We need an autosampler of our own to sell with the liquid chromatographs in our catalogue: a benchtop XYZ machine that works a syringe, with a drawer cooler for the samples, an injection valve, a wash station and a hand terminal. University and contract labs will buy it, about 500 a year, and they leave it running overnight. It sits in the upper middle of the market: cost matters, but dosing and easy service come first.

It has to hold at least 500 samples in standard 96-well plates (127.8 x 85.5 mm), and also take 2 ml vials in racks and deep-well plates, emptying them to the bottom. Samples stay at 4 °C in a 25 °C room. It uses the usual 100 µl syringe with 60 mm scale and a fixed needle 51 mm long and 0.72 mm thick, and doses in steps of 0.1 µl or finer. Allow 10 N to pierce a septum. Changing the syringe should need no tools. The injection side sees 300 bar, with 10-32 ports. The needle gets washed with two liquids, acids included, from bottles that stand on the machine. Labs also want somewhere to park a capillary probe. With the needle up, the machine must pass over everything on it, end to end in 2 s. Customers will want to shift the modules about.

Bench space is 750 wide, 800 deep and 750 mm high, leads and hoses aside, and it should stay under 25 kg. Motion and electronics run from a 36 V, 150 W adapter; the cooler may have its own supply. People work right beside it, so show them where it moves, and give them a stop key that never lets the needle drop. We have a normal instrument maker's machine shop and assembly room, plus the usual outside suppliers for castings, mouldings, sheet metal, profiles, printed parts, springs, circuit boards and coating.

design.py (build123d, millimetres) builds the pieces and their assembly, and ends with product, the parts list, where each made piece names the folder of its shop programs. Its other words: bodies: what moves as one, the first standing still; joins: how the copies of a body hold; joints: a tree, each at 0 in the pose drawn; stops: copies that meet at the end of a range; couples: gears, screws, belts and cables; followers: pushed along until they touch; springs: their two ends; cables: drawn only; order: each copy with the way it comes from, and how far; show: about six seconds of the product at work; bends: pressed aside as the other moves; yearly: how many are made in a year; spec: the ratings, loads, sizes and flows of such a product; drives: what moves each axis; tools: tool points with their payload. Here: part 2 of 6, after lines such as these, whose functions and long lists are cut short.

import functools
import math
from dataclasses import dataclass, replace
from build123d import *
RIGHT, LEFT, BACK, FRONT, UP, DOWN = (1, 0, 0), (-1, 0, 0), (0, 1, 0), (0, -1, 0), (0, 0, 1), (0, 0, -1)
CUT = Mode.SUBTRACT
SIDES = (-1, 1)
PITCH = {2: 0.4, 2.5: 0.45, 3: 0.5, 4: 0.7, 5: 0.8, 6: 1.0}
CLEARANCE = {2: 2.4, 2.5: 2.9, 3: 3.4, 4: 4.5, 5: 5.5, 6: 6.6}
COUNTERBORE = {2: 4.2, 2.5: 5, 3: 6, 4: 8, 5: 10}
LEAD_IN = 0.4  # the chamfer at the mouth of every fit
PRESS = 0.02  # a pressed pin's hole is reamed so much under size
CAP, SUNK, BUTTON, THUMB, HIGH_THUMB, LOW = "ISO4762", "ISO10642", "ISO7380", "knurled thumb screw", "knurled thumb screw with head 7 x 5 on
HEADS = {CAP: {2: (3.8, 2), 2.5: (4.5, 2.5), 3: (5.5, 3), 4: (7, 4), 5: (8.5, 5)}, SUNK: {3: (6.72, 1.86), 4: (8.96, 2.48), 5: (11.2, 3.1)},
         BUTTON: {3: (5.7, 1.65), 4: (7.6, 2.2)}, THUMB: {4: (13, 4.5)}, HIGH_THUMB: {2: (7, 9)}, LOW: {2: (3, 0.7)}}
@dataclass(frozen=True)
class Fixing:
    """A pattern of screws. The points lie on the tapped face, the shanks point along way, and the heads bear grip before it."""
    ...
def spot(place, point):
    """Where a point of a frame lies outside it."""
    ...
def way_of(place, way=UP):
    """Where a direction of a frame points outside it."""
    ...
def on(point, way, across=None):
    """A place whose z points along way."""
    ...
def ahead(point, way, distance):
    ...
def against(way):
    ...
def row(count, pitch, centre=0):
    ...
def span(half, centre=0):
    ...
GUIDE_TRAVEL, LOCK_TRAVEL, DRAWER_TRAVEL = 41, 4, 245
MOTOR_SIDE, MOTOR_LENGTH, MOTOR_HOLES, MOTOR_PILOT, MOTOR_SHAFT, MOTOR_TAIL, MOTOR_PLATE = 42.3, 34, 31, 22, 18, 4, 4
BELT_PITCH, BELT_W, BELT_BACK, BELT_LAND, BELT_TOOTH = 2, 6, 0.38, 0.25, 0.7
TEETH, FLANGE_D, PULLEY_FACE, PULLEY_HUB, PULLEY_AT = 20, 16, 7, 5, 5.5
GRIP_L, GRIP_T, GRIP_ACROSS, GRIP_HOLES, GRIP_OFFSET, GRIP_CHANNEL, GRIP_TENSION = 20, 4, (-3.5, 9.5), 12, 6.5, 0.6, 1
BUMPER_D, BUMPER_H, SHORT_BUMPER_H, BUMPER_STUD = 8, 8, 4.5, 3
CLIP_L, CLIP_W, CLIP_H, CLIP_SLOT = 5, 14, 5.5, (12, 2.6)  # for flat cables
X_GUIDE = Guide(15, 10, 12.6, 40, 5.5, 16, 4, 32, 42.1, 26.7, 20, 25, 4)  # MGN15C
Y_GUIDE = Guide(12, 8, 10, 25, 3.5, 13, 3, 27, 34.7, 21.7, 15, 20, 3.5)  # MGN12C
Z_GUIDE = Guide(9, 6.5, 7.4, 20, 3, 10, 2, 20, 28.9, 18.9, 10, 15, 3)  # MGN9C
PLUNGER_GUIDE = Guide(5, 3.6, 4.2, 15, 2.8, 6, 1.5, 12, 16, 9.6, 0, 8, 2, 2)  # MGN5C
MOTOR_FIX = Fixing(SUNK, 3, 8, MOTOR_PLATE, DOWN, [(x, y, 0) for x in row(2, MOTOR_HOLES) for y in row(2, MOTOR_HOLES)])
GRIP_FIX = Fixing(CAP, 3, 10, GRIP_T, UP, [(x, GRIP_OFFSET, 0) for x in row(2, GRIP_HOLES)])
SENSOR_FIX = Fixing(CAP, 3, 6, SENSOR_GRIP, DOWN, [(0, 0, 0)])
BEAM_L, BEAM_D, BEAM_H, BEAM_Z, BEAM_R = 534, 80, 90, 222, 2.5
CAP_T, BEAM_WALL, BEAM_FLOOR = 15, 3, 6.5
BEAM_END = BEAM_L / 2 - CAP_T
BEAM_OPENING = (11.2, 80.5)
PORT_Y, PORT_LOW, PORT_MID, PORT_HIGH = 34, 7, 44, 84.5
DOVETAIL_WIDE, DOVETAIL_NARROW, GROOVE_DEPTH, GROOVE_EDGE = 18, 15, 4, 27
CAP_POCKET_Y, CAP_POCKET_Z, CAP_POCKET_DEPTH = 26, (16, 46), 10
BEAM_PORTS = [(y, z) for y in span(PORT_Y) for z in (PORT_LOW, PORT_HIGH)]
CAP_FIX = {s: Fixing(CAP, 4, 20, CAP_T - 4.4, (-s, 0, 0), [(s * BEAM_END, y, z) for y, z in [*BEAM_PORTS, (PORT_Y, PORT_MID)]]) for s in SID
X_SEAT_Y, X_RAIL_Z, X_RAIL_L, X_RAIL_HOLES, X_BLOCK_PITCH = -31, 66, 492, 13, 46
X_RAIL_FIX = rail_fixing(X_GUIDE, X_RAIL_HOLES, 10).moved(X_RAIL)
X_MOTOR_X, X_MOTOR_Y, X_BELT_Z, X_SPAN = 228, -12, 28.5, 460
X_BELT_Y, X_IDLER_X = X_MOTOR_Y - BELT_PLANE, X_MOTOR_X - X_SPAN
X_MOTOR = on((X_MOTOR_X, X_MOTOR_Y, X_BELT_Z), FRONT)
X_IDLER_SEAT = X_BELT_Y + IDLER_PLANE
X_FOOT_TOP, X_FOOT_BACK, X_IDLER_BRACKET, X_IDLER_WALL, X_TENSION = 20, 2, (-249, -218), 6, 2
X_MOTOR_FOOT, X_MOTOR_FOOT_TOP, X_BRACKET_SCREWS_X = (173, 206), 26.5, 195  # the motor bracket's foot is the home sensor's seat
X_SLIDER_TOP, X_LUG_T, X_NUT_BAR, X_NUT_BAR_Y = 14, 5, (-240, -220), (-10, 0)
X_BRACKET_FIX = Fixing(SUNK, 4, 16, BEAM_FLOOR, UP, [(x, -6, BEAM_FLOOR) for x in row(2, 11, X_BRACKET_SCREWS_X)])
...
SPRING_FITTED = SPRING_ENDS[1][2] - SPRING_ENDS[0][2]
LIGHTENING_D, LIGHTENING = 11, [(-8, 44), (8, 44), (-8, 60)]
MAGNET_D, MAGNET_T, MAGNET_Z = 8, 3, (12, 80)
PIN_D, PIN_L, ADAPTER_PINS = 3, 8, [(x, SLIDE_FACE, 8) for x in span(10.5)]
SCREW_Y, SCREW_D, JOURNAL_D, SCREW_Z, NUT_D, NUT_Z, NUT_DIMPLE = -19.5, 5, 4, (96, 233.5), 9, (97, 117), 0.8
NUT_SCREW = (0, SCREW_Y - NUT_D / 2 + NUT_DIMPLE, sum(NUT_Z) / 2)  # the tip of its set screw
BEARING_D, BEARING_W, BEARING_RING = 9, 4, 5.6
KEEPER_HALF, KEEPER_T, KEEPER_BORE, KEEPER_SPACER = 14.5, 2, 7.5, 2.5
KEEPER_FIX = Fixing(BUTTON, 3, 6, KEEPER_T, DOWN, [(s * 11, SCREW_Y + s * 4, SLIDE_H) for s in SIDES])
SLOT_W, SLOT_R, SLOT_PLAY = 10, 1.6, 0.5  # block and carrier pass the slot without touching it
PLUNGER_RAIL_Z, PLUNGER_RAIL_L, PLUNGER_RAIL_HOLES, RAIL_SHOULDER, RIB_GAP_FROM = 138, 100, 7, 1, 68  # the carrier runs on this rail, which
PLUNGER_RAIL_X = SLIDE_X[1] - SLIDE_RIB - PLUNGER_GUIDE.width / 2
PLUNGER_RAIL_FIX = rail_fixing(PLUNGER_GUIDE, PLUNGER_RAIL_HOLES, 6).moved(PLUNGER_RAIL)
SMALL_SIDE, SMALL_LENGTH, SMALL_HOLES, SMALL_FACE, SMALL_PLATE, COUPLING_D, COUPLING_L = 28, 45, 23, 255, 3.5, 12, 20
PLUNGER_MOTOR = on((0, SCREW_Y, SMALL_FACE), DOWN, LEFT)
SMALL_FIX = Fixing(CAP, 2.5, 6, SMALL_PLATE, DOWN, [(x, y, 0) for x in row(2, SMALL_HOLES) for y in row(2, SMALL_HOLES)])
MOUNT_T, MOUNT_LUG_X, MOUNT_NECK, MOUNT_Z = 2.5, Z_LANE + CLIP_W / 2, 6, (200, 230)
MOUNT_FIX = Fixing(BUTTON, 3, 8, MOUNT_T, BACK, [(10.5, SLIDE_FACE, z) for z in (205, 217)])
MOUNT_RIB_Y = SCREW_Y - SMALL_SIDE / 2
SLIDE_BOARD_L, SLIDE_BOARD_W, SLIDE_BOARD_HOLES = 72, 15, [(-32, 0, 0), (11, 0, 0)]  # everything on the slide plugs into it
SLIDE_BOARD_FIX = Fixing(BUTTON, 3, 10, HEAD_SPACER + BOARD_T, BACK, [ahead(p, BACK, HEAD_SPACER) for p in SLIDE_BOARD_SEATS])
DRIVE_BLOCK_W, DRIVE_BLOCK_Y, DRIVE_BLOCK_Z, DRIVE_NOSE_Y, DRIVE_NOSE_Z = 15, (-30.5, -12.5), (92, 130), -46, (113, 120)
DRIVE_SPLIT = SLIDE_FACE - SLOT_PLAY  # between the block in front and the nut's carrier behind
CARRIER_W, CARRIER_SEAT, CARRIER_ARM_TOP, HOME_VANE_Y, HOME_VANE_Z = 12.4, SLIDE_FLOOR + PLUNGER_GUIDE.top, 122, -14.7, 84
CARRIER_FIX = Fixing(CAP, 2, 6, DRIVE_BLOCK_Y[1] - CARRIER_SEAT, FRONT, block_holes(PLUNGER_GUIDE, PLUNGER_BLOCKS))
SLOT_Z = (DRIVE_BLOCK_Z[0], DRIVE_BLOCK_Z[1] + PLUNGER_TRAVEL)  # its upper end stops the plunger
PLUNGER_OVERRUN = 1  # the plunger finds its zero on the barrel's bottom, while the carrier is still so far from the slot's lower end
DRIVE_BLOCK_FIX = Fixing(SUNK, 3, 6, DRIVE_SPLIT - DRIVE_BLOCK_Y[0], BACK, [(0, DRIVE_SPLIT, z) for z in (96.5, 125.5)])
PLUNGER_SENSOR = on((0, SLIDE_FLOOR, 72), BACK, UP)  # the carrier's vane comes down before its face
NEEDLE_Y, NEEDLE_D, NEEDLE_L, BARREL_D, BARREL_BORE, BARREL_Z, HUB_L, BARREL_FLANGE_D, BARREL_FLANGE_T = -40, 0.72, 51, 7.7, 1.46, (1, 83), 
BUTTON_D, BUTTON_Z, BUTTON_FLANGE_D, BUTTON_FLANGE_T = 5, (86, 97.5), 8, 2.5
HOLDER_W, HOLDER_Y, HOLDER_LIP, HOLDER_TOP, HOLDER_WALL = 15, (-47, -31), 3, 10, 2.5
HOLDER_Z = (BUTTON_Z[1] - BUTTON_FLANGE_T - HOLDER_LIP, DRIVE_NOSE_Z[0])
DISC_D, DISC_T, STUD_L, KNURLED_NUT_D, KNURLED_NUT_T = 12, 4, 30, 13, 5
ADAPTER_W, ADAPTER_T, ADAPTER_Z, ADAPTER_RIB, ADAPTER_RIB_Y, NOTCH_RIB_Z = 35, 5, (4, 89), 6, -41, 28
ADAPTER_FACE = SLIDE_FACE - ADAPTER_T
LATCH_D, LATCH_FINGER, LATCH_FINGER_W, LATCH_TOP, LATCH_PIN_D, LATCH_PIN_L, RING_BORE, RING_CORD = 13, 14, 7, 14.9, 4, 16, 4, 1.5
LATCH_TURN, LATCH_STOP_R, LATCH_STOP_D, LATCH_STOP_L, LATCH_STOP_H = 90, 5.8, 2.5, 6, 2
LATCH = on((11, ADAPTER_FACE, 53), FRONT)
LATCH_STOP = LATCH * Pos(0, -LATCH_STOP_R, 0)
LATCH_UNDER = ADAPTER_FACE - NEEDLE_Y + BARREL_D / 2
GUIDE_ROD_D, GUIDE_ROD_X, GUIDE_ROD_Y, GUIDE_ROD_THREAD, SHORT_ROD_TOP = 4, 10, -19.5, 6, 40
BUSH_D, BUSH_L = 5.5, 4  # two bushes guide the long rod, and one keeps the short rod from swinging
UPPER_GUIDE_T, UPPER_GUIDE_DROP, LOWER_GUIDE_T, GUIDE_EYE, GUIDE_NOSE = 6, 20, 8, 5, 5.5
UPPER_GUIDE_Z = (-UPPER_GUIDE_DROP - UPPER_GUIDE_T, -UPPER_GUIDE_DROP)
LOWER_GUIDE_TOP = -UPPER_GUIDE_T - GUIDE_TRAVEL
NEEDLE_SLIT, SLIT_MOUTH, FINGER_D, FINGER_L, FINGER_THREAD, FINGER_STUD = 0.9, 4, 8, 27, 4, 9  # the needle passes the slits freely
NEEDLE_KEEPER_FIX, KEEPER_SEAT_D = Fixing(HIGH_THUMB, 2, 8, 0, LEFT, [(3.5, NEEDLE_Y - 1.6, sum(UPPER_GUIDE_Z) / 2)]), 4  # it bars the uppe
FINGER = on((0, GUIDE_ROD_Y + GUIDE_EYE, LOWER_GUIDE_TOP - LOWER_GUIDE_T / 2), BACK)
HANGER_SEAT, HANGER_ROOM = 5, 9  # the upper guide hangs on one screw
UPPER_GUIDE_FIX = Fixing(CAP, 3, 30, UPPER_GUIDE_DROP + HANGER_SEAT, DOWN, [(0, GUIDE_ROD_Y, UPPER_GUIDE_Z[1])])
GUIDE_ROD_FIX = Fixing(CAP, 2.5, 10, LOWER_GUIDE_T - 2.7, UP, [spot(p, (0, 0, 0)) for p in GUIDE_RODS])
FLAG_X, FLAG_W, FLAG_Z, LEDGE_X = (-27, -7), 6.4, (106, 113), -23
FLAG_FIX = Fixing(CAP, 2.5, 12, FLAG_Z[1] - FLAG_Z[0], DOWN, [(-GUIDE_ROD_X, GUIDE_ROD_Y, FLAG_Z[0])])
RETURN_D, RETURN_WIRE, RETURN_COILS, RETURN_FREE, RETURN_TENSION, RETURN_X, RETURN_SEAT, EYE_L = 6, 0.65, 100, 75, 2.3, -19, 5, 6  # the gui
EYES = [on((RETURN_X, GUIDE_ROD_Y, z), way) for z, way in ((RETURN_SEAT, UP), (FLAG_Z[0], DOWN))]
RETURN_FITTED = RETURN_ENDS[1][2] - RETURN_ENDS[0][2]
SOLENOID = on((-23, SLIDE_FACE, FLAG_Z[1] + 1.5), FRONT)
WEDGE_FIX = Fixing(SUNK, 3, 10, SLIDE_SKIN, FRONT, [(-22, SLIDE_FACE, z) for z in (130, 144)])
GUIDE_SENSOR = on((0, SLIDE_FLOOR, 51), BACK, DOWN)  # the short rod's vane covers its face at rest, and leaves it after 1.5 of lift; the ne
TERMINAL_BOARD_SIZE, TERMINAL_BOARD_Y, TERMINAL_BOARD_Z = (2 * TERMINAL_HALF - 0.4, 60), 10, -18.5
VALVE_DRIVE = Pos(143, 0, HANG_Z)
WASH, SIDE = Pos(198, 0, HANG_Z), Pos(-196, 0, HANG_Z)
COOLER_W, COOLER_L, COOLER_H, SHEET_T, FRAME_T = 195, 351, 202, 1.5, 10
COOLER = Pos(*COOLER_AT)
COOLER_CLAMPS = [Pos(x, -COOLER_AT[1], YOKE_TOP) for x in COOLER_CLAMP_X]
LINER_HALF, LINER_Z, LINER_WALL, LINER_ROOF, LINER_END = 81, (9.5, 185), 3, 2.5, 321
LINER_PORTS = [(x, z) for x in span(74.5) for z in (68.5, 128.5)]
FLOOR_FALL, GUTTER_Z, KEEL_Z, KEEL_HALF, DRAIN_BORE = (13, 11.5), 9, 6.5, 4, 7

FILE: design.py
DAM_HALF, DAM_FOOT, DAM_ISLAND = 83, 4.5, (6, 11)  # the drawer's stop meets the island
COLD_PLATE_T, PELTIER, PELTIER_T, PELTIER_Z = 6, 40, 4, 108
GASKET_SIZE, GASKET_T, GASKET_SQUEEZE = (84, 74), 2, 0.3
DAM_FLOOR = FRAME_T - GASKET_T * (1 - GASKET_SQUEEZE)
COLD_BACK, HOT_FACE = LINER_END + COLD_PLATE_T, COOLER_L + GASKET_T * (1 - GASKET_SQUEEZE)  # the heat sink bears on the Peltier module, clear of the rear wall
FRAME_FIX = Fixing(SUNK, 4, 20, FRAME_T, BACK, [(x, FRAME_T, z) for x, z in LINER_PORTS])
COLD_FIX = Fixing(SUNK, 4, 16, COLD_PLATE_T, FRONT, [(x, LINER_END, z) for x, z in LINER_PORTS])
COLD_BLOCK, PELTIER_SEAT = 45, 1
COLD_BLOCK_FIX = Fixing(SUNK, 3, 12, COLD_PLATE_T, BACK, [(0, COLD_BACK, z) for z in span(12, PELTIER_Z)])
COOLER_LEAD_HOLE, COOLER_DRAIN, COOLER_PROBE = (45, 23), (0, GUTTER_Z + DRAIN_BORE / 2), (40, 70)
DRAIN_THREAD, DRAIN_HEX, DRAIN_D, DRAIN_L, DRAIN_BOSS = 10, (12, 3), 9, 42, 16  # M10 x 1; the bore is flush with the gutter, and the nipple passes the rear wall in a grommet
DRAIN_GROMMET_D, DRAIN_SQUEEZE, LEAD_SEAL_D, LEAD_SQUEEZE, LEAD_BORES = DRAIN_D + 4, 0.35, 10, 0.6, [(2, 0, -1.8), (1.4, -1.8, 1.2), (1, 1.8, 1.2)]  # the seal grips each lead in a bore of its own
DRAIN_GROMMET, LEAD_SEAL = (on((x, COOLER_L, z), BACK) for x, z in (COOLER_DRAIN, COOLER_LEAD_HOLE))
FIN_COUNT, FIN_PITCH, FIN_T, FIN_H, SINK_BASE, SINK_Z = 16, 8, 2, 28, 6, (30, 198)
CUT_OUT_SIZE, CUT_OUT_Z = (4, 8, 20), 74  # the thermal cut-out lies between two fins
SINK_HALF = ((FIN_COUNT - 1) * FIN_PITCH + FIN_T) / 2
STACK_FIX = Fixing(CAP, 3, 35, HOT_FACE + SINK_BASE - COLD_BACK, FRONT, [(x, COLD_BACK, PELTIER_Z) for x in span(4 * FIN_PITCH)])
VENT_W, VENT_D, VENT_BOTTOM, VENT_FLANGE, GRILLE = 167, 54, 20, 19, (124, 24)
VENT_BACK = COOLER_L + VENT_D
VENT_FIX = Fixing(BUTTON, 4, 10, SHEET_T, FRONT, [(x, COOLER_L, z) for x in span(71) for z in (54, 182)])
VENT_KEY_HOLE, VENT_PLAY, VENT_SIDE_TOP = 8.5, 0.3, COOLER_H - 2 * SHEET_T - 0.5
FAN_SIDE, FAN_T, FAN_HOLES, FAN_SLOT, FAN_SLOTS = 80, 15, 71.5, 5, 9
FAN = on((0, VENT_BACK - SHEET_T, PELTIER_Z), FRONT)
FAN_FIX = Fixing(BUTTON, 4, 10, SHEET_T, UP, [(x, y, 0) for x in row(2, FAN_HOLES) for y in row(2, FAN_HOLES)])
VENT_GROMMET = on((VENT_W / 2, COOLER_L + 30, 40), RIGHT)
REAR_FEET, REAR_FOOT, REAR_FOOT_STUD = [(x, COOLER_L - FRAME_T / 2, SHEET_T) for x in span(70)], (20, 5), 5  # levelling feet under the rear wall
REAR_FOOT_IN = 12
DRAWER_PITCH, DRAWER_Z, FRONT_W, FRONT_T, FRONT_MID, PLUG_W, PLUG_T, MOUTH_PLAY = 60, 19, 190, 6, 16, 169, 10, 0.8
TRAY_W, TRAY_END, TRAY_Z, MOUTH_TOP = 150, 319, (-3.5, 2.5), 44  # 45 of headroom over the nests, for capped 2 ml vials in racks and for deep-well plates
# Each tray slides in two polymer runners; the rib of the right one guides it in a groove, and on the left it is free
RUNNER_EDGE, RUNNER_Z, RUNNER_BACK, RUNNER_RIB, RUNNER_PLAY, RIB_T, GROOVE_DEEP, GROOVE_PLAY = 68, (-6, 5.5), 1.5, (71, 73.5), 0.3, 2.5, 1.8, 0.25
MOUTH_HALF, SILL = PLUG_W / 2 + MOUTH_PLAY, TRAY_Z[0] - MOUTH_PLAY
DRAWERS = [Pos(0, 0, DRAWER_Z + k * DRAWER_PITCH) for k in range(3)]
FRONT_FIX = Fixing(SUNK, 4, 16, FRONT_T, BACK, [(x, 0, z) for x in span(79) for z in row(2, DRAWER_PITCH / 2, FRONT_MID)])
TRAY_FIX, TRAY_PAD = Fixing(CAP, 3, 12, 5, BACK, [(x, PLUG_T, sum(TRAY_Z) / 2) for x in span(67.5)]), 60  # the cold tray touches the plug alone, at its corners
PLATE_SIZE, PLATE_Y, NEST_DEPTH, NEST_R, WELL_PITCH = (127.8, 85.5, 14.4), (56, 144.5), 4, 1.6, 9  # ANSI/SLAS 1-2004 microplates, corners R1.6 to R4.8
STOP_FIX = Fixing(CAP, 4, 10, 0, DOWN, [(0, FRAME_T + DRAWER_TRAVEL + 2, TRAY_Z[1])])  # its tip meets the sill; taken out, it frees the drawer

# The finger on the needle guide draws a drawer out by its magnet, as far as Y goes; the guide's nose pushes it on, in the middle of the plug's back,
# to the rear plate, and the finger brings it back by the peg beside the guiding runner, which stands over the vials' caps, where the guide's wide end never lands
PULL_MAGNET, PULL_MAGNET_D, PEG, PEG_D, PEG_L = (0, -FRONT_T, 37), 10, (67.2, 120.5, TRAY_Z[0]), 3, 45
CATCH_MAGNET, CATCH_MAGNET_D = (0, 0, -9.5), 6
CATCH_FIX = Fixing(SUNK, 3, 5, 0, BACK, [spot(p, CATCH_MAGNET) for p in DRAWERS])  # steel heads, on which the catch magnets hold with 5 N
CLAMPS = [*LEGS, *(COOLER * p for p in COOLER_CLAMPS), VALVE_DRIVE, WASH, SIDE]
ON_YOKE = (3, 4)  # these two clamps take shorter screws
LEAD_PLUG = on((176, 456, 9), (0.5, -0.866, 0), UP)
COIL_D, COIL_WIRE, COIL_PITCH = 16, 4, 4.6
COIL_PATH = [(326, -13, 125), (320, -4, 88), (310, 20, 42), (303, 65, 14), (294, 130, 10), (270, 168, 22), (246, 135, 48), (236, 88, 77), (232, 66, 116), (228, 62, 160)]


# ================================================================ Features
def section_plane(axis, at):
    """Sketch coordinates are (y, z) across X, (x, z) across Y and (x, y) across Z."""
    return {"X": Plane.YZ.offset(at), "Y": Plane.XZ.offset(-at), "Z": Plane.XY.offset(at)}[axis]


def prism(sketch, axis, ends, mode=Mode.ADD):
    extrude(section_plane(axis, min(ends)) * sketch, abs(ends[1] - ends[0]), dir={"X": RIGHT, "Y": BACK, "Z": UP}[axis], mode=mode)


def outline(*corners):
    """A polygon; a third number rounds that corner."""
    with BuildSketch(mode=Mode.PRIVATE) as sketch:
        Polygon(*[c[:2] for c in corners], align=None)
        for c in corners:
            if len(c) > 2:
                fillet(sketch.vertices().sort_by_distance((*c[:2], 0))[0], c[2])
    return sketch.sketch


def oblong(a, b, r=0):
    with BuildSketch(mode=Mode.PRIVATE) as sketch:
        with Locations((sum(a) / 2, sum(b) / 2)):
            size = abs(a[1] - a[0]), abs(b[1] - b[0])
            RectangleRounded(*size, r) if r else Rectangle(*size)
    return sketch.sketch


def slot(a, b, width):
    with BuildSketch(mode=Mode.PRIVATE) as sketch:
        with Locations(((a[0] + b[0]) / 2, (a[1] + b[1]) / 2)):
            SlotCenterToCenter(math.dist(a, b), width, math.degrees(math.atan2(b[1] - a[1], b[0] - a[0])))
    return sketch.sketch


def block(x, y, z, mode=Mode.ADD):
    with Locations((sum(x) / 2, sum(y) / 2, sum(z) / 2)):
        Box(*(abs(b - a) for a, b in (x, y, z)), mode=mode)


def peg(d, at, way, length, mode=Mode.ADD):
    with Locations(on(at, way)):
        Cylinder(d / 2, length, align=(Align.CENTER, Align.CENTER, Align.MIN), mode=mode)


def disc(d, z, mode=Mode.ADD):
    peg(d, (0, 0, min(z)), UP, abs(z[1] - z[0]), mode)


def turned(*corners, mode=Mode.ADD):
    """Revolves (radius, z) corners about z."""
    revolve(Plane.XZ * outline(*corners), Axis.Z, mode=mode)


def hexagon(across, z, mode=Mode.ADD):
    with BuildSketch(mode=Mode.PRIVATE) as sketch:
        RegularPolygon(across / 2, 6, major_radius=False)
    prism(sketch.sketch, "Z", z, mode)


def screw_ports(points, d, boss, angles):
    """Open screw ports of an extrusion, at the core size of their thread."""
    core = d - PITCH[d]
    with Locations(*points):
        Circle(boss)
        Circle(core / 2, mode=CUT)
    with Locations(*[Location(p, a) for p, a in zip(points, angles)]):
        Rectangle(boss + 1.2, core / 2, align=(Align.MIN, Align.CENTER), mode=CUT)


def hole(points, way, d, depth, through=False, ream=False, flat=False, tap=0, tap_depth=0, pitch=0, sink=0, bore=0, bore_depth=0):
    """Holes from the points along way; sink is a countersink's diameter, bore a counterbore's; through, ream, flat and pitch say how they are finished."""
    corners = [(0, 0)]
    if bore:
        mouth = [(sink / 2, 0), (bore / 2, (sink - bore) / 2)] if sink else [(bore / 2, 0)]
        corners += [*mouth, (bore / 2, bore_depth), (d / 2, bore_depth)]
    elif sink:
        corners += [(sink / 2, 0), ((tap or d) / 2, (sink - (tap or d)) / 2)]
    elif tap and tap_depth < depth:
        corners += [(tap / 2, 0), (tap / 2, tap_depth), (d / 2, tap_depth)]
    else:
        corners += [((tap or d) / 2, 0)]
    corners += [(corners[-1][0], depth), (0, depth)]
    cutter = revolve(Plane.XZ * outline(*corners), Axis.Z, mode=Mode.PRIVATE)
    with Locations(*[on(p, way) for p in points]):
        add(cutter, mode=CUT)


def reamed(points, way, d, depth):
    hole(points, way, d, depth, True, ream=True, sink=d + 2 * LEAD_IN)


def pilot(point, way, d, depth, through=True):
    """The bore that centres a motor's spigot, with 0.1 of play."""
    hole([point], way, d + 0.1, depth, through, flat=True, sink=d + 0.1 + 2 * LEAD_IN)


def tapped(points, way, d, depth, through=False, pitch=0):
    pitch = pitch or PITCH[d]
    hole(points, way, round(d - pitch, 2), depth + (0 if through else round(1.6 * pitch, 1)), through, tap=d, tap_depth=depth, pitch=pitch)


def tap(fixing, through=0, only=lambda p: True):
    """The threads that a fixing's screws go into; through is the wall that they pass."""
    depth = through or round(fixing.length - fixing.grip + 1.6 * PITCH[fixing.d], 1)
    tapped([p for p in fixing.points if only(p)], fixing.way, fixing.d, depth, bool(through))


def clear(fixing, thick=0, start=0):
    """Clearance holes in the piece that lies from start to start + thick before the tapped face."""
    thick = thick or fixing.grip - start
    buried = round(start + thick - fixing.grip, 3)
    seat = dict(bore=COUNTERBORE[fixing.d], bore_depth=buried) if buried > 0 else dict(sink=HEADS[SUNK][fixing.d][0]) if fixing.standard == SUNK and not buried else {}
    hole([ahead(p, fixing.way, -start - thick) for p in fixing.points], fixing.way, CLEARANCE[fixing.d], thick, True, **seat)


def stud_seat(place, depth=0):
    """The M3 thread under a bumper or a post; depth is the wall, if it goes through."""
    tapped([spot(place, (0, 0, 0))], way_of(place, DOWN), 3, depth or BUMPER_STUD + 1, bool(depth))


def motor_seat(place, fixing=MOTOR_FIX):
    """Pilot bore and screw holes of a stepper's plate."""
    fixing = fixing.moved(place)
    pilot(spot(place, (0, 0, 0)), against(fixing.way), MOTOR_PILOT, MOTOR_PLATE)
    clear(fixing)


# ================================================================ Beam
def beam_section():
    inner = BEAM_D / 2 - BEAM_WALL
    with BuildSketch() as section:
        add(oblong(span(BEAM_D / 2), (0, BEAM_H), BEAM_R))
        add(oblong(span(inner), (BEAM_FLOOR, BEAM_H - BEAM_WALL), 1), mode=CUT)
        add(oblong((0, BEAM_D), BEAM_OPENING), mode=CUT)
        add(oblong((-inner, X_SEAT_Y), span(10, X_RAIL_Z)))  # rail seat, with a shoulder under the rail
        add(oblong((X_SEAT_Y, X_SEAT_Y + 1.5), (X_RAIL_Z - 10, X_RAIL_Z - X_GUIDE.width / 2)))
        add(oblong((PANEL_IN - PANEL_PLAY - PANEL_RIB, inner), (BEAM_FLOOR, BEAM_OPENING[0])))
        screw_ports(BEAM_PORTS, 4, 4, (45, -45, 135, -135))
        add(oblong((PANEL_IN - PANEL_PLAY, PANEL_IN + PANEL_TONGUE_T + PANEL_PLAY), (BEAM_OPENING[0] - PANEL_TONGUE_H - 2 * PANEL_PLAY, BEAM_OPENING[0])), mode=CUT)
        for s in SIDES:  # the module clamps hook into these grooves
            add(outline((s * DOVETAIL_WIDE, 0), (s * DOVETAIL_NARROW, GROOVE_DEPTH), (s * GROOVE_EDGE, GROOVE_DEPTH), (s * GROOVE_EDGE, 0)), mode=CUT)
    return section.sketch


def make_beam():
    with BuildPart() as beam:
        prism(beam_section(), "X", span(BEAM_END))
        for s in SIDES:
            tap(CAP_FIX[s], only=lambda p: p[2] != PORT_MID)
        tap(X_RAIL_FIX)
        clear(X_BRACKET_FIX)
        clear(X_TENSIONER_FIX, BEAM_FLOOR, X_SLIDER_TOP - BEAM_FLOOR)
    return beam.part


def beam_cap(side):
    with BuildPart() as cap:
        prism(oblong(span(BEAM_D / 2), (0, BEAM_H), BEAM_R), "X", (side * BEAM_END, side * BEAM_L / 2))
        prism(oblong(span(CAP_POCKET_Y), CAP_POCKET_Z, 6), "X", (side * BEAM_END, side * (BEAM_END + CAP_POCKET_DEPTH)), CUT)
        clear(CAP_FIX[side], CAP_T)
        tap(GUARD_FIX[side])
        stud_seat(X_BUMPERS[side])
    return cap.part


def make_left_cap():
    return beam_cap(-1)


def make_right_cap():
    return beam_cap(1)


def rear_panel_section():
    with BuildSketch() as section:
        add(oblong((PANEL_IN, PANEL_OUT), (BEAM_OPENING[0], PANEL_TOP)))
        add(oblong((PANEL_IN, PANEL_IN + PANEL_TONGUE_T), (BEAM_OPENING[0] - PANEL_TONGUE_H, BEAM_OPENING[0])))
        add(oblong((PORT_Y, PANEL_IN), span(2, PORT_MID)))
        screw_ports([(PORT_Y, PORT_MID)], 4, 3.8, (180,))
    return section.sketch


def dsub_cutout(pins, place, thick):
    x, y, z = spot(place, (0, 0, 0))
    prism(oblong(span(DSUB[pins][2] / 2 + 0.25, x), span(DSUB_BODY_H / 2 + 0.25, z), 2), "Y", (y - thick, y), CUT)
    tap(dsub_fixing(pins).moved(place), thick)


def make_rear_panel():
    with BuildPart() as panel:
        prism(rear_panel_section(), "X", span(BEAM_END))
        for s in SIDES:
            tap(CAP_FIX[s], only=lambda p: p[2] == PORT_MID)
        for pins, place in PANEL_DSUBS:
            dsub_cutout(pins, place, PANEL_T)
        for d, place in PANEL_ROUNDS:
            hole([spot(place, (0, 0, 0))], FRONT, d + 0.2, PANEL_T, True)
        for (width, height), place in ((ROCKER_CUTOUT, SWITCH_AT), (MODULAR_CUTOUT, TERMINAL_AT)):
            prism(oblong(span(width / 2, place.position.X), span(height / 2, SOCKET_Z), 2), "Y", (PANEL_IN, PANEL_OUT), CUT)
        clear(BOARD_POST_FIX)
    return panel.part


def make_x_motor_bracket():
    plate, half = (X_MOTOR_Y - MOTOR_PLATE, X_MOTOR_Y), 20.5
    with BuildPart() as bracket:
        prism(outline((X_MOTOR_FOOT[0], BEAM_FLOOR), (X_MOTOR_X + half, BEAM_FLOOR), (X_MOTOR_X + half, X_BELT_Z + half, 3), (X_MOTOR_X - half, X_BELT_Z + half, 3),
                      (X_MOTOR_X - half, X_MOTOR_FOOT_TOP, 4), (X_MOTOR_FOOT[0], X_MOTOR_FOOT_TOP)), "Y", plate)
        block(X_MOTOR_FOOT, (X_MOTOR_Y, X_FOOT_BACK), (BEAM_FLOOR, X_MOTOR_FOOT_TOP))
        motor_seat(X_MOTOR)
        tap(X_BRACKET_FIX)
        tap(SENSOR_FIX.moved(X_SENSOR))
    return bracket.part


def make_x_tensioner():
    """The jack screw in its lug bears on the nut bar, and draws the idler away from the motor."""
    (left, right), back = X_IDLER_BRACKET, X_IDLER_SEAT + X_IDLER_WALL
    (first_x, y, _), (last_x, *_) = X_TENSIONER_FIX.points
    with BuildPart() as bracket:
        for x, top, depth in ((X_IDLER_X + FLANGE_D / 2, X_BELT_Z + FLANGE_D / 2, (X_IDLER_SEAT, back)), (left + X_LUG_T, X_FOOT_TOP + 1, (back, X_FOOT_BACK))):  # the idler's wall, then foot and lug
            prism(outline((left, BEAM_FLOOR), (right, BEAM_FLOOR), (right, X_SLIDER_TOP), (x, X_SLIDER_TOP, 2), (x, top), (left, top)), "Y", depth)
        prism(slot((first_x - X_TENSION, y), (last_x + X_TENSION, y), CLEARANCE[4]), "Z", (BEAM_FLOOR, X_SLIDER_TOP), CUT)
        clear(X_IDLER_FIX)
        tapped([(left, *X_JACK[1:])], RIGHT, 3, X_LUG_T, True)
    return bracket.part


def make_x_nut_bar():
    with BuildPart() as bar:
        block(X_NUT_BAR, X_NUT_BAR_Y, (X_SLIDER_TOP, X_FOOT_TOP))
        tap(X_TENSIONER_FIX, X_FOOT_TOP - X_SLIDER_TOP)
    return bar.part


def grip_section():
    with BuildSketch() as section:
        add(oblong(span(GRIP_L / 2), (-GRIP_T, 0)))
        with GridLocations(BELT_PITCH, 1, GRIP_L // BELT_PITCH + 1, 1):  # GT2 teeth
            Rectangle(1.24, BELT_TOOTH + 0.05, align=(Align.CENTER, Align.MAX), mode=CUT)
    return section.sketch


def make_belt_grip():
    with BuildPart() as grip:
        prism(grip_section(), "Y", GRIP_ACROSS)
        for x, y, _ in GRIP_FIX.points:  # on the arm it slides to tighten the belt
            prism(slot((x - GRIP_TENSION, y), (x + GRIP_TENSION, y), CLEARANCE[3]), "Z", (-GRIP_T, 0), CUT)
    return grip.part


def bare_board(length, width, holes=()):
    with BuildPart() as board:
        prism(oblong(span(length / 2), span(width / 2)), "Z", (0, BOARD_T))
        if holes:
            hole(holes, UP, 3.2, BOARD_T, True)
    return board.part


def make_motor_board():
    return bare_board(MOTOR_BOARD_L, BOARD_H, MOTOR_BOARD_HOLES)


def make_processor_board():
    return bare_board(PROCESSOR_BOARD_L, BOARD_H, PROCESSOR_BOARD_HOLES)


def make_head_board():
    return bare_board(HEAD_BOARD_L, HEAD_BOARD_W, HEAD_BOARD_HOLES)


def make_slide_board():
    return bare_board(SLIDE_BOARD_L, SLIDE_BOARD_W, SLIDE_BOARD_HOLES)


def make_terminal_board():
    return bare_board(*TERMINAL_BOARD_SIZE)


# ================================================================ Clamps, legs and guard
def hook(side):
    tip = DOVETAIL_WIDE - (DOVETAIL_WIDE - DOVETAIL_NARROW) * HOOK_H / GROOVE_DEPTH
    return [(side * DOVETAIL_WIDE, CLAMP_H), (side * tip, CLAMP_H + HOOK_H), (side * HOOK_EDGE, CLAMP_H + HOOK_H), (side * HOOK_EDGE, CLAMP_H)]


def clamp_section():
    return outline((CLAMP_SPLIT, 0), (CLAMP_SPLIT, CLAMP_H), *hook(1), (CLAMP_HALF, CLAMP_H), (CLAMP_HALF, 0))


def make_clamp():
    with BuildPart() as clamp:
        prism(clamp_section(), "X", span(CLAMP_W / 2))
        clear(HANG_FIX)
        tap(JAW_FIX)
    return clamp.part


def jaw_section():
    """The jaw tips about its heel as the screw draws it onto the dovetail."""
    inner = CLAMP_SPLIT - JAW_GAP
    return outline((CLAMP_SPLIT, 0.2), (CLAMP_SPLIT, 2), (inner, 2), (inner, CLAMP_H), *hook(-1), (-CLAMP_HALF, CLAMP_H), (-CLAMP_HALF, 0.2))


def make_clamp_jaw():
    with BuildPart() as jaw:
        prism(jaw_section(), "X", span(CLAMP_W / 2))
        clear(JAW_FIX, CLAMP_HALF + CLAMP_SPLIT - JAW_GAP, JAW_GAP)
    return jaw.part


def leg_section():
    with BuildSketch() as section:
        RectangleRounded(CLAMP_W, 2 * CLAMP_HALF, 2)
        add(oblong(span(CLAMP_W / 2 - LEG_WALL), (ROD_Y + ROD_FIX.d, CLAMP_HALF - LEG_WALL), 1), mode=CUT)  # solid where the rod's screw clamps it
        screw_ports([p[:2] for p in HANG_FIX.points], 4, 4.2, (180, 0))
    return section.sketch


def make_leg():
    with BuildPart() as leg:
        prism(leg_section(), "Z", (-LEG_H, 0))
        tap(HANG_FIX)
        tap(FOOT_FIX)
        clear(ROD_FIX)  # either leg takes the terminal's rod
    return leg.part

def make_foot():
    (front, back), x = FOOT_Y, FOOT_W / 2
    with BuildPart() as foot:
        prism(outline((-x, back), (-x, front, FOOT_R), (x, front, FOOT_R), (x, back)), "Z", (-LEG_H - FOOT_T, -LEG_H))
        clear(FOOT_FIX)
    return foot.part


def make_guard():
    outer, inner = BEAM_L / 2, BEAM_L / 2 - GUARD_T
    with BuildPart() as guard:
        prism(outline((-outer, GUARD_TAIL), (-outer, GUARD_FRONT, GUARD_R + GUARD_T), (outer, GUARD_FRONT, GUARD_R + GUARD_T), (outer, GUARD_TAIL),
                      (inner, GUARD_TAIL), (inner, GUARD_FRONT + GUARD_T, GUARD_R), (-inner, GUARD_FRONT + GUARD_T, GUARD_R), (-inner, GUARD_TAIL)), "Z", GUARD_Z)
        prism(oblong((-BEAM_D / 2 - GUARD_PLAY, BEAM_D), (0, BEAM_H), GUARD_NOTCH_R), "X", span(outer), CUT)  # the tails pass under the beam's caps
        for s in SIDES:
            clear(GUARD_FIX[s], -GUARD_Z[0])
    return guard.part


# ================================================================ Carriage and arm
def make_carriage():
    low, high = span(CARRIAGE_H / 2, X_RAIL_Z)
    left, right = span(GRIP_L / 2, X_GRIP_X)
    edge = X_BELT_Y + GRIP_ACROSS[0]
    with BuildPart() as carriage:
        prism(outline((-CARRIAGE_L / 2, low), (left, low, 4), (left, X_GRIP_Z), (right, X_GRIP_Z), (right, low, 4), (CARRIAGE_L / 2, low), (CARRIAGE_L / 2, high), (-CARRIAGE_L / 2, high)),
              "Y", (CARRIAGE_FRONT, CARRIAGE_BACK))
        block((left, right), (edge, CARRIAGE_FRONT), (X_GRIP_Z, low - 4))  # this lug reaches under the blocks to the belt
        block((left, right), (edge, X_BELT_Y - GRIP_ACROSS[0]), (X_GRIP_Z, X_GRIP_Z + GRIP_CHANNEL), CUT)
        clear(X_BLOCK_FIX)
        tap(TONGUE_FIX, CARRIAGE_T)
        tap(GRIP_FIX.moved(X_GRIP))
    return carriage.part


def make_riser():
    """A flange on the carriage, a tongue through the beam's back, and the upright under the crosshead."""
    (low, high), (width, thick, height) = span(TONGUE_T / 2, X_RAIL_Z), TONGUE_FLANGE
    root = CARRIAGE_BACK + thick
    with BuildPart() as riser:
        prism(outline((root, low), (RISER_Y[1], low, RISER_R), (RISER_Y[1], RISER_TOP), (RISER_Y[0], RISER_TOP), (RISER_Y[0], high), (root, high)), "X", span(RISER_W / 2))
        block(span(width / 2), (CARRIAGE_BACK, root), span(height / 2, X_RAIL_Z))
        prism(outline((-width / 2, root), (-RISER_W / 2, root, 5), (-RISER_W / 2, root + 6), (RISER_W / 2, root + 6), (RISER_W / 2, root, 5), (width / 2, root), (width / 2, CARRIAGE_BACK), (-width / 2, CARRIAGE_BACK)), "Z", (low, high))
        clear(TONGUE_FIX)
        clear(RISER_FIX, RISER_TOP - low)
        reamed(RISER_DOWELS, DOWN, DOWEL_D - PRESS, RISER_TOP - low)
    return riser.part


def make_crosshead():
    with BuildPart() as cross:
        plate = (Y_MOTOR_X, Y_MOTOR_X + MOTOR_PLATE)
        block(plate, span(TOWER_GAP, Y_MID), CROSS_Z)
        prism(outline((Y_MID - TOWER_GAP, CROSS_Z[1]), (Y_MID + TOWER_GAP, CROSS_Z[1]), (Y_MID + TOWER_GAP, Y_MOTOR_Z + 21, 3), (Y_MID - TOWER_GAP, Y_MOTOR_Z + 21, 3)), "X", plate)
        for s in SIDES:  # a tower and a shelf under each block
            length = (Y_MID + s * TOWER_GAP, Y_MID + s * CROSS_HALF)
            block(TOWER_X, length, CROSS_Z)
            block((TOWER_X[1], SHELF_X), length, (CROSS_Z[1] - CROSS_SHELF_T, CROSS_Z[1]))
        block((CROSS_FOOT_X, TOWER_X[0]), (RISER_Y[0], Y_MID + CROSS_HALF), (CROSS_Z[0], CROSS_Z[0] + CROSS_FOOT_T))
        motor_seat(Y_MOTOR)
        clear(Y_IDLER_FIX)
        clear(Y_TOWER_FIX, CROSS_Z[1] - CROSS_Z[0])
        clear(Y_SHELF_FIX)
        tap(RISER_FIX.moved(Pos(0, 0, -ARM_LIFT)), CROSS_FOOT_T)
        for point, depth in zip(RISER_DOWELS, (CROSS_FOOT_T, CROSS_Z[1] - CROSS_Z[0])):  # the dowels set the arm square
            reamed([ahead(point, DOWN, ARM_LIFT)], UP, DOWEL_D + PRESS, depth)
        tap(SENSOR_FIX.moved(Y_SENSOR))
    return cross.part


def arm_outline():
    return oblong(span(ARM_W / 2), (0, ARM_H), ARM_R)


def arm_section():
    inner = ARM_W / 2 - ARM_WALL
    with BuildSketch() as section:
        add(arm_outline())
        add(outline((-inner, 2), (-inner + 5, 2), (-inner + 5, -1), (inner - 5, -1), (inner - 5, 2), (inner, 2), (inner, Y_SEAT_Z), (Y_RIB_X, Y_SEAT_Z), (Y_RIB_X, ARM_H - ARM_WALL, 1), (-inner, ARM_H - ARM_WALL, 1)), mode=CUT)
        add(oblong((Y_RAIL_X + Y_GUIDE.width / 2, inner), (Y_SEAT_Z - SHOULDER, Y_SEAT_Z)))  # the rail lies against this shoulder
        screw_ports(ARM_PORTS, 3, 3.3, (45, 135, -90))
    return section.sketch


def make_arm():
    with BuildPart() as arm:
        prism(arm_section(), "Y", ARM_INSIDE)
        tap(NOSE_FIX)
        tap(TAIL_FIX)
        tap(Y_RAIL_FIX)
    return arm.part


def make_arm_nose():
    ends = (ARM_Y[0], ARM_INSIDE[0])
    with BuildPart() as nose:
        prism(arm_outline(), "Y", ends)
        prism(oblong(*NOSE_WINDOW, 4), "Y", ends, CUT)  # for the head's cable
        clear(NOSE_FIX, NOSE_T)
        clear(ANCHOR_NOSE_FIX)
        tap(HEAD_FIX, NOSE_T)
        stud_seat(Y_BUMPERS[0], NOSE_T)
        stud_seat(Y_FLAG, NOSE_T)
    return nose.part


def make_arm_tail():
    with BuildPart() as tail:
        prism(arm_outline(), "Y", (ARM_INSIDE[1], ARM_Y[1]))
        clear(TAIL_FIX)
        clear(ANCHOR_TAIL_FIX)
        stud_seat(Y_BUMPERS[1], TAIL_T)
    return tail.part


def make_belt_anchor():
    with BuildPart() as anchor:
        block(span(ANCHOR_L / 2), GRIP_ACROSS, (0, ANCHOR_H))
        block(span(ANCHOR_L / 2), span(-GRIP_ACROSS[0]), (0, GRIP_CHANNEL), CUT)
        tap(GRIP_FIX, ANCHOR_H)
        tapped([(ANCHOR_L / 2, 1, ANCHOR_SCREW_Z)], LEFT, 4, ANCHOR_L, True)
    return anchor.part


# ================================================================ Head
def chassis_section():
    """A channel, open to the front; the cover's lips hook behind its rear corners."""
    lip, step, front = HEAD_W / 2 - COVER_T - COVER_LIP - COVER_PLAY, -COVER_T - COVER_PLAY, COVER_T + COVER_PLAY - HEAD_D
    half = [(lip, 0), (lip, step), (CHASSIS_OUT, step), (CHASSIS_OUT, front + 2), (CHASSIS_OUT - 2, front), (CHASSIS_IN, front), (CHASSIS_IN, -CHASSIS_BACK, 2)]
    with BuildSketch() as section:
        add(outline(*half, *[(-c[0], *c[1:]) for c in half[::-1]]))
        add(oblong(span(Z_RIB_W / 2, Z_RAIL_X), (Z_SEAT_Y, -CHASSIS_BACK)))
        add(oblong((Z_RAIL_X - Z_GUIDE.width / 2 - 2, Z_RAIL_X - Z_GUIDE.width / 2), (Z_SEAT_Y - SHOULDER, -CHASSIS_BACK)))  # the rail lies against this shoulder
    return section.sketch


def make_head_chassis():
    with BuildPart() as chassis:
        prism(chassis_section(), "Z", (0, CHASSIS_H))
        block(span(Z_RIB_W, Z_RAIL_X), (Z_SEAT_Y - SHOULDER, -CHASSIS_BACK), (Z_MOTOR_Z - 24, CHASSIS_H), CUT)  # the rib ends under the motor
        prism(oblong(span(FINGER_D + 0.5), span(13), FINGER_D + 0.4), "Y", (-CHASSIS_BACK, 0), CUT)  # the drawer finger rises into this notch
        tap(Z_RAIL_FIX)
        clear(HEAD_FIX.moved(ARM_ON_HEAD))
        hole([spot(ARM_ON_HEAD, HEAD_CABLE_HOLE)], FRONT, HEAD_CABLE_D, CHASSIS_BACK, True)
        hole([(CHASSIS_OUT, y, z) for _, y, z in Z_MOTOR_FIX.points], LEFT, 6, CHASSIS_WALL, True)  # a key reaches the motor's screws here
        for fixing in (Z_BRACKET_FIX, Z_IDLER_FIX, HEAD_BOARD_FIX, CABLE_BRACKET_FIX):
            clear(fixing)
        for s in SIDES:
            tap(COVER_FIX[s], CHASSIS_WALL)
        for place in (*Z_BUMPERS, UPPER_POST):
            stud_seat(place * Pos(0, 0, -CHASSIS_WALL) * Rot(180, 0, 0), CHASSIS_WALL)
        tap(SENSOR_FIX.moved(Z_SENSOR), CHASSIS_BACK)
        tap(SENSOR_FIX.moved(Z_READER), CHASSIS_WALL)
    return chassis.part


def head_outline(inset=0):
    x, front = HEAD_W / 2 - inset, inset - HEAD_D
    return outline((-x, -inset, 2.5 - inset), (-x, front, HEAD_R - inset), (x, front, HEAD_R - inset), (x, -inset, 2.5 - inset))


def cover_section():
    with BuildSketch() as section:
        add(head_outline())
        add(head_outline(COVER_T), mode=CUT)
        add(oblong(span(HEAD_W / 2 - COVER_T - COVER_LIP), span(COVER_T + 1)), mode=CUT)
    return section.sketch


def make_head_cover():
    with BuildPart() as cover:
        prism(cover_section(), "Z", (0, HEAD_H - HEAD_CAP_T))
        prism(oblong(span(WINDOW_W / 2), WINDOW_Z, WINDOW_R), "Y", (-HEAD_D, COVER_T - HEAD_D), CUT)
        for fixing in COVER_FIX.values():  # the lock screws' heads stand in these holes
            hole([ahead(fixing.points[0], fixing.way, -COVER_T - COVER_PLAY)], fixing.way, 4.7, COVER_T, True)
    return cover.part


def make_head_cap():
    with BuildPart() as cap:
        prism(head_outline(), "Z", (0, HEAD_CAP_T))
        prism(head_outline(COVER_T + SPIGOT_PLAY), "Z", (-HEAD_SPIGOT, 0))
    return cap.part


def make_window():
    with BuildPart() as window:
        prism(oblong(span(WINDOW_W / 2 + WINDOW_LAP), (WINDOW_Z[0] - WINDOW_LAP, WINDOW_Z[1] + WINDOW_LAP), WINDOW_R), "Z", (0, WINDOW_T))
    return window.part


def make_z_motor_bracket():
    width, plate = span(21, Z_BELT_Y), (Z_MOTOR_X, Z_MOTOR_X + MOTOR_PLATE)
    with BuildPart() as bracket:
        block(plate, width, (Z_MOTOR_Z - 21, Z_BRIDGE[0]))
        block((Z_MOTOR_X, CHASSIS_IN), width, Z_BRIDGE)
        for (_, y, z), d in ((Z_MOTOR.position, MOTOR_PILOT + 0.1), *((p, CLEARANCE[3]) for p in Z_MOTOR_FIX.points)):  # the motor slides to tighten the belt
            prism(slot((y, z - Z_TENSION), (y, z + Z_TENSION), d), "X", plate, CUT)
        tap(Z_BRACKET_FIX)
    return bracket.part


def make_cable_bracket():
    (front, back), (near, far), foot, end = CABLE_FOOT_Y, CABLE_ARM_Y, CHASSIS_IN - CABLE_FOOT_T, Z_LANE - CLIP_W / 2
    with BuildPart() as bracket:
        prism(outline((CHASSIS_IN, front), (CHASSIS_IN, back), (foot, back), (foot, far, 3.5), (end, far), (end, near), (foot, near, 3.5), (foot, front)), "Z", CABLE_BRACKET_Z)
        tap(CABLE_BRACKET_FIX)
    return bracket.part


def coil_spring(d, wire_d, fitted):
    with BuildPart() as spring:
        disc(d, (0, fitted))
        disc(d - 2 * wire_d, (0, fitted), CUT)
    return spring.part


def make_balance_spring():
    return coil_spring(SPRING_D, SPRING_WIRE, SPRING_FITTED)


def make_guide_spring():
    return coil_spring(RETURN_D, RETURN_WIRE, RETURN_FITTED)


def make_z_slide():
    (left, right), ear = SLIDE_X, span(GRIP_L / 2, EAR_Z)
    with BuildPart() as slide:
        block(SLIDE_X, (SLIDE_FACE, SLIDE_FLOOR), (0, SLIDE_H))
        # behind the plate: the rods' bearing, the right rib, the belt's ear and the screw's bearing block
        prism(outline((ROD_BLOCK_X, 0), (right, 0), (right, ear[0]), (EAR_X, ear[0]), (EAR_X, ear[1]), (right, ear[1], 3), (right, SLIDE_H), (SEAT_EDGE, SLIDE_H), (SEAT_EDGE, TOP_BLOCK_FROM),
                      (right - SLIDE_RIB, TOP_BLOCK_FROM, 3), (right - SLIDE_RIB, ROD_BLOCK_H, 3), (ROD_BLOCK_X, ROD_BLOCK_H)), "Y", (SLIDE_FLOOR, SLIDE_BACK))
        block((right, EAR_X), (SLIDE_FLOOR, EAR_FACE), (0, SLIDE_H), CUT)
        block((right, Z_BELT_X - GRIP_ACROSS[0]), (EAR_FACE, EAR_FACE + GRIP_CHANNEL), (0, SLIDE_H), CUT)
        block((right - SLIDE_RIB, right), (SLIDE_FLOOR + RAIL_SHOULDER, SLIDE_BACK), (RIB_GAP_FROM, ear[0]), CUT)  # the plunger's blocks run here
        # the left rib with the spring's seat and the flag's ledge, and the seat of the guide blocks
        rib, step = left + SLIDE_RIB, SEAT_FROM - 8
        prism(outline((left, 0), (ROD_BLOCK_X, 0), (ROD_BLOCK_X, RETURN_SEAT), (rib, RETURN_SEAT, 3), (rib, FLAG_Z[0] - 8, 3), (LEDGE_X, FLAG_Z[0] - 8), (LEDGE_X, FLAG_Z[0]), (rib, FLAG_Z[0], SLOT_R), (rib, step), (left, step)),
              "Y", (SLIDE_FLOOR, SLIDE_EDGE))
        prism(outline((left, step), (rib, step), (rib, SEAT_FROM, 3), (SEAT_EDGE, SEAT_FROM), (SEAT_EDGE, SLIDE_H), (left, SLIDE_H)), "Y", (SLIDE_FLOOR, SLIDE_SEAT))
        prism(oblong(span(SLOT_W / 2), SLOT_Z, SLOT_R), "Y", (SLIDE_FACE, SLIDE_FLOOR), CUT)
        prism(oblong(span(HANGER_ROOM / 2), (HANGER_SEAT, 2 * ROD_BLOCK_H), SLOT_R), "Y", (SLIDE_FLOOR, SLIDE_BACK), CUT)
        hole([(x, SLIDE_FACE, z) for x, z in LIGHTENING], BACK, LIGHTENING_D, SLIDE_SKIN, True)
        hole([(0, SLIDE_FACE, z) for z in MAGNET_Z], BACK, MAGNET_D + 0.05, MAGNET_T, flat=True)
        hole(ADAPTER_PINS, BACK, PIN_D + 0.1, 3.5)
        hole([spot(SOLENOID, (0, 0, 0))], BACK, 3, SLIDE_SKIN, True)
        clear(Z_BLOCK_FIX, SLIDE_SEAT - SLIDE_FACE)
        clear(WEDGE_FIX)
        tap(MOUNT_FIX)
        tap(PLUNGER_RAIL_FIX, SLIDE_SKIN)
        tap(KEEPER_FIX)
        tap(GRIP_FIX.moved(Z_GRIP), SLIDE_BACK - EAR_FACE)
        for place in (GUIDE_SENSOR, PLUNGER_SENSOR):
            tap(SENSOR_FIX.moved(place), SLIDE_SKIN)
        stud_seat(LOWER_POST, SLIDE_SKIN)
        reamed([(x, GUIDE_ROD_Y, 0) for x in span(GUIDE_ROD_X)], UP, BUSH_D, ROD_BLOCK_H)
        hole([(0, GUIDE_ROD_Y, 0)], UP, CLEARANCE[3], HANGER_SEAT, True)
        tapped([(RETURN_X, GUIDE_ROD_Y, 0)], UP, 3, RETURN_SEAT, True)
        hole([(0, SCREW_Y, SLIDE_H)], DOWN, 7, SLIDE_H - TOP_BLOCK_FROM, True, ream=True, sink=BEARING_D + 2 * LEAD_IN, bore=BEARING_D - 0.01, bore_depth=2 * BEARING_W)  # N7, for two 684 bearings
    return slide.part


def make_bearing_keeper():
    """It holds the outer rings down while the screw pushes the plunger."""
    front, back, x = SLIDE_FACE + 0.3, SLIDE_BACK - 0.3, KEEPER_HALF
    with BuildPart() as keeper:
        prism(outline((-x, front, 1), (x, front, 1), (x, back, 1), (-x / 2, back, 1), (-x, SCREW_Y, 1)), "Z", (SLIDE_H, SLIDE_H + KEEPER_T))
        hole([(0, SCREW_Y, SLIDE_H)], UP, KEEPER_BORE, KEEPER_T, True)
        clear(KEEPER_FIX)
    return keeper.part


def make_plunger_motor_mount():
    plate, face, (low, high), x, side = (SMALL_FACE - SMALL_PLATE, SMALL_FACE), SLIDE_FACE - MOUNT_T, MOUNT_Z, MOUNT_NECK, SMALL_SIDE / 2
    tee = [(x, plate[0], 3), (side, plate[0]), (side, plate[1]), (-side, plate[1]), (-side, plate[0]), (-x, plate[0], 3), (-x, low)]
    with BuildPart() as mount:
        prism(outline(*tee, (MOUNT_LUG_X, low), (MOUNT_LUG_X, high), (x, high, 3)), "Y", (face, SLIDE_FACE))
        prism(outline(*tee, (x, low)), "Y", (MOUNT_RIB_Y, face))  # this rib carries the slide's board
        block(span(side), span(side, SCREW_Y), plate)
        pilot((0, SCREW_Y, SMALL_FACE), DOWN, MOTOR_PILOT, 2.2, False)
        hole([(0, SCREW_Y, SMALL_FACE)], DOWN, COUPLING_D + 1, SMALL_PLATE, True)
        hole(SMALL_FIX.moved(PLUNGER_MOTOR).points, DOWN, CLEARANCE[2.5], SMALL_PLATE, True)
        clear(MOUNT_FIX)
        tap(SLIDE_BOARD_FIX, SLIDE_FACE - MOUNT_RIB_Y)
    return mount.part


def make_drive_block():
    front, width = DRIVE_BLOCK_Y[0], span(DRIVE_BLOCK_W / 2)
    with BuildPart() as drive:
        block(width, (front, DRIVE_SPLIT), DRIVE_BLOCK_Z)
        block(width, (DRIVE_NOSE_Y, front), DRIVE_NOSE_Z)
        clear(DRIVE_BLOCK_FIX)
        hole([(0, NEEDLE_Y, DRIVE_NOSE_Z[0])], UP, CLEARANCE[3], DRIVE_NOSE_Z[1] - DRIVE_NOSE_Z[0], True)  # the holder finds the plunger's axis in this play
    return drive.part


def make_nut_carrier():
    """Its arm lies on the two blocks of the plunger's rail, which take the plunger's moment off the screw."""
    (low, high), x, shoulder, back = DRIVE_BLOCK_Z, CARRIER_W / 2, SLIDE_FLOOR + SLOT_PLAY, DRIVE_BLOCK_Y[1]
    wall, arm = SCREW_Y - NUT_D / 2 - DRIVE_SPLIT, PLUNGER_RAIL_X + PLUNGER_GUIDE.block_w / 2
    with BuildPart() as carrier:
        block(span(x), (shoulder, back), DRIVE_BLOCK_Z)
        prism(oblong(span(SLOT_W / 2 - SLOT_PLAY), (low + PLUNGER_OVERRUN, high), SLOT_R), "Y", (DRIVE_SPLIT, shoulder))
        prism(outline((0, low), (arm, low), (arm, CARRIER_ARM_TOP), (x, CARRIER_ARM_TOP, 4), (x, high), (0, high)), "Y", (CARRIER_SEAT, back))
        prism(outline((-x, HOME_VANE_Z), (x, HOME_VANE_Z), (x, low, 4), (arm, low), (arm, CARRIER_ARM_TOP), (-x, CARRIER_ARM_TOP)), "Y", (HOME_VANE_Y, back))
        reamed([(0, SCREW_Y, high)], DOWN, NUT_D, high - low)
        clear(CARRIER_FIX)
        tap(DRIVE_BLOCK_FIX, wall + 0.5)
        tapped([(0, DRIVE_SPLIT, NUT_SCREW[2])], BACK, 3, wall + 0.5, True)  # a set screw pins the nut
    return carrier.part


def make_plunger_holder():
    (front, back), (low, high) = HOLDER_Y, HOLDER_Z
    with BuildPart() as holder:
        block(span(HOLDER_W / 2), HOLDER_Y, HOLDER_Z)
        block(span(HOLDER_W / 2), (front, back - HOLDER_WALL), (low + HOLDER_LIP, high - HOLDER_TOP), CUT)
        block(span(BUTTON_D / 2 + 0.2), (front, NEEDLE_Y + BUTTON_D / 2 + 0.5), (low, low + HOLDER_LIP), CUT)
        tapped([(0, NEEDLE_Y, high)], DOWN, 3, HOLDER_TOP, True)
    return holder.part


def knurled_nut(d, thick):
    with BuildPart() as nut:
        disc(d, (0, thick))
        chamfer(nut.edges().filter_by(GeomType.CIRCLE), 0.3)
        tapped([(0, 0, thick)], DOWN, 3, thick, True)
    return nut.part


def make_holder_disc():
    """It runs down the stud and presses the plunger's button onto the holder's lips."""
    return knurled_nut(DISC_D, DISC_T)


def make_holder_nut():
    return knurled_nut(KNURLED_NUT_D, KNURLED_NUT_T)


def make_syringe_adapter():
    width, flange = span(ADAPTER_W / 2), BARREL_Z[1] - BARREL_FLANGE_T
    with BuildPart() as adapter:
        prism(oblong(width, ADAPTER_Z, 1), "Y", (ADAPTER_FACE, SLIDE_FACE))
        for z in (NOTCH_RIB_Z, flange - ADAPTER_RIB):
            block(width, (ADAPTER_RIB_Y, ADAPTER_FACE), (z, z + ADAPTER_RIB))
        top = BARREL_Z[1] + 0.1
        prism(outline((width[0], top), (width[1], top), (width[1], top + 1), (width[1] - 5, ADAPTER_Z[1]), (width[0] + 5, ADAPTER_Z[1]), (width[0], top + 1)), "Y", (ADAPTER_RIB_Y, ADAPTER_FACE))
        block(span(BARREL_D / 2 + 0.05), (ADAPTER_RIB_Y, NEEDLE_Y + BARREL_D / 2), ADAPTER_Z, CUT)  # the barrel's notch
        hole([(0, SLIDE_FACE, z) for z in MAGNET_Z], FRONT, MAGNET_D + 0.05, MAGNET_T, flat=True)
        reamed(ADAPTER_PINS, FRONT, PIN_D - PRESS, ADAPTER_T)
        stud_seat(LATCH, ADAPTER_T)
        reamed([spot(LATCH_STOP, (0, 0, 0))], BACK, LATCH_STOP_D - PRESS, ADAPTER_T)
    return adapter.part


def make_barrel_latch():
    with BuildPart() as latch:
        disc(LATCH_D, (0, LATCH_TOP))
        prism(oblong((-LATCH_FINGER, 0), span(LATCH_FINGER_W / 2), 2), "Z", (LATCH_UNDER, LATCH_TOP))
        with BuildSketch():  # the stop pin runs in this notch
            SlotArc(Edge.make_circle(LATCH_STOP_R, start_angle=-90, end_angle=LATCH_TURN - 90), LATCH_STOP_D + 0.06)
        extrude(amount=LATCH_STOP_H + 0.5, mode=CUT)
        reamed([(0, 0, LATCH_TOP)], DOWN, LATCH_PIN_D, LATCH_TOP)
    return latch.part

def guide_frame(z):
    """An open V from the two rods to the needle, which leaves through the slit when the syringe is changed."""
    x, back, nose = GUIDE_ROD_X + GUIDE_EYE - 0.7, GUIDE_ROD_Y + GUIDE_EYE, NEEDLE_Y - GUIDE_NOSE
    prism(outline((-x, back, 3), (-x, GUIDE_ROD_Y - 3, 4), (-3.5, nose, 2), (3.5, nose, 2), (x, GUIDE_ROD_Y - 3, 4), (x, back, 3)), "Z", z)
    prism(oblong(span(5), (GUIDE_ROD_Y - 12, back - FINGER_STUD), 3.5), "Z", z, CUT)
    hole([(0, NEEDLE_Y, z[1])], DOWN, 1, z[1] - z[0], True, sink=4)
    block(span(NEEDLE_SLIT / 2), (2 * NEEDLE_Y, NEEDLE_Y), z, CUT)
    prism(outline((-SLIT_MOUTH, nose - SLIT_MOUTH / 2), (SLIT_MOUTH, nose - SLIT_MOUTH / 2), (0, nose + SLIT_MOUTH / 2, 1.05)), "Z", z, CUT)  # the slit's lead-in


def make_upper_guide():
    """It floats on the rods and steadies the needle at mid length, until the lower guide lifts it."""
    with BuildPart() as guide:
        guide_frame(UPPER_GUIDE_Z)
        hole([(x, GUIDE_ROD_Y, UPPER_GUIDE_Z[1]) for x in span(GUIDE_ROD_X)], DOWN, GUIDE_ROD_D + 0.15, UPPER_GUIDE_T, True)
        tap(UPPER_GUIDE_FIX, UPPER_GUIDE_T)
        seat = NEEDLE_KEEPER_FIX.points[0]
        peg(KEEPER_SEAT_D, seat, RIGHT, GUIDE_ROD_X, CUT)
        tapped([seat], LEFT, 2, 10, True)  # through both jaws, so that the screw does not close the slit
    return guide.part


def make_lower_guide():
    with BuildPart() as guide:
        guide_frame((LOWER_GUIDE_TOP - LOWER_GUIDE_T, LOWER_GUIDE_TOP))
        tapped([spot(FINGER, (0, 0, 0))], FRONT, FINGER_THREAD, FINGER_STUD + 0.1, True)
        clear(GUIDE_ROD_FIX, LOWER_GUIDE_T)  # the rods find their bushes in this play, and are then tightened
    return guide.part


def make_drawer_finger():
    """Ferritic steel: a drawer's magnet holds on to its end, and lets go as it slides off upward."""
    r, screw = FINGER_D / 2, FINGER_THREAD / 2
    with BuildPart() as finger:
        turned((0, -FINGER_STUD), (screw - 0.5, -FINGER_STUD), (screw, 0.5 - FINGER_STUD), (screw, -1.5), (screw - 0.5, -1.5), (screw - 0.5, 0), (r, 0), (r, FINGER_L - 0.3), (r - 0.3, FINGER_L), (0, FINGER_L))
        hole([(-r, 0, FINGER_D)], RIGHT, 2.5, FINGER_D, True)  # for a tommy pin
    return finger.part


def make_guide_flag():
    with BuildPart() as flag:  # it rests on the slide's ledge, and the solenoid's pin locks it there
        block(FLAG_X, span(FLAG_W / 2, GUIDE_ROD_Y), FLAG_Z)
        clear(FLAG_FIX)
        stud_seat(EYES[1], FLAG_Z[1] - FLAG_Z[0])
    return flag.part
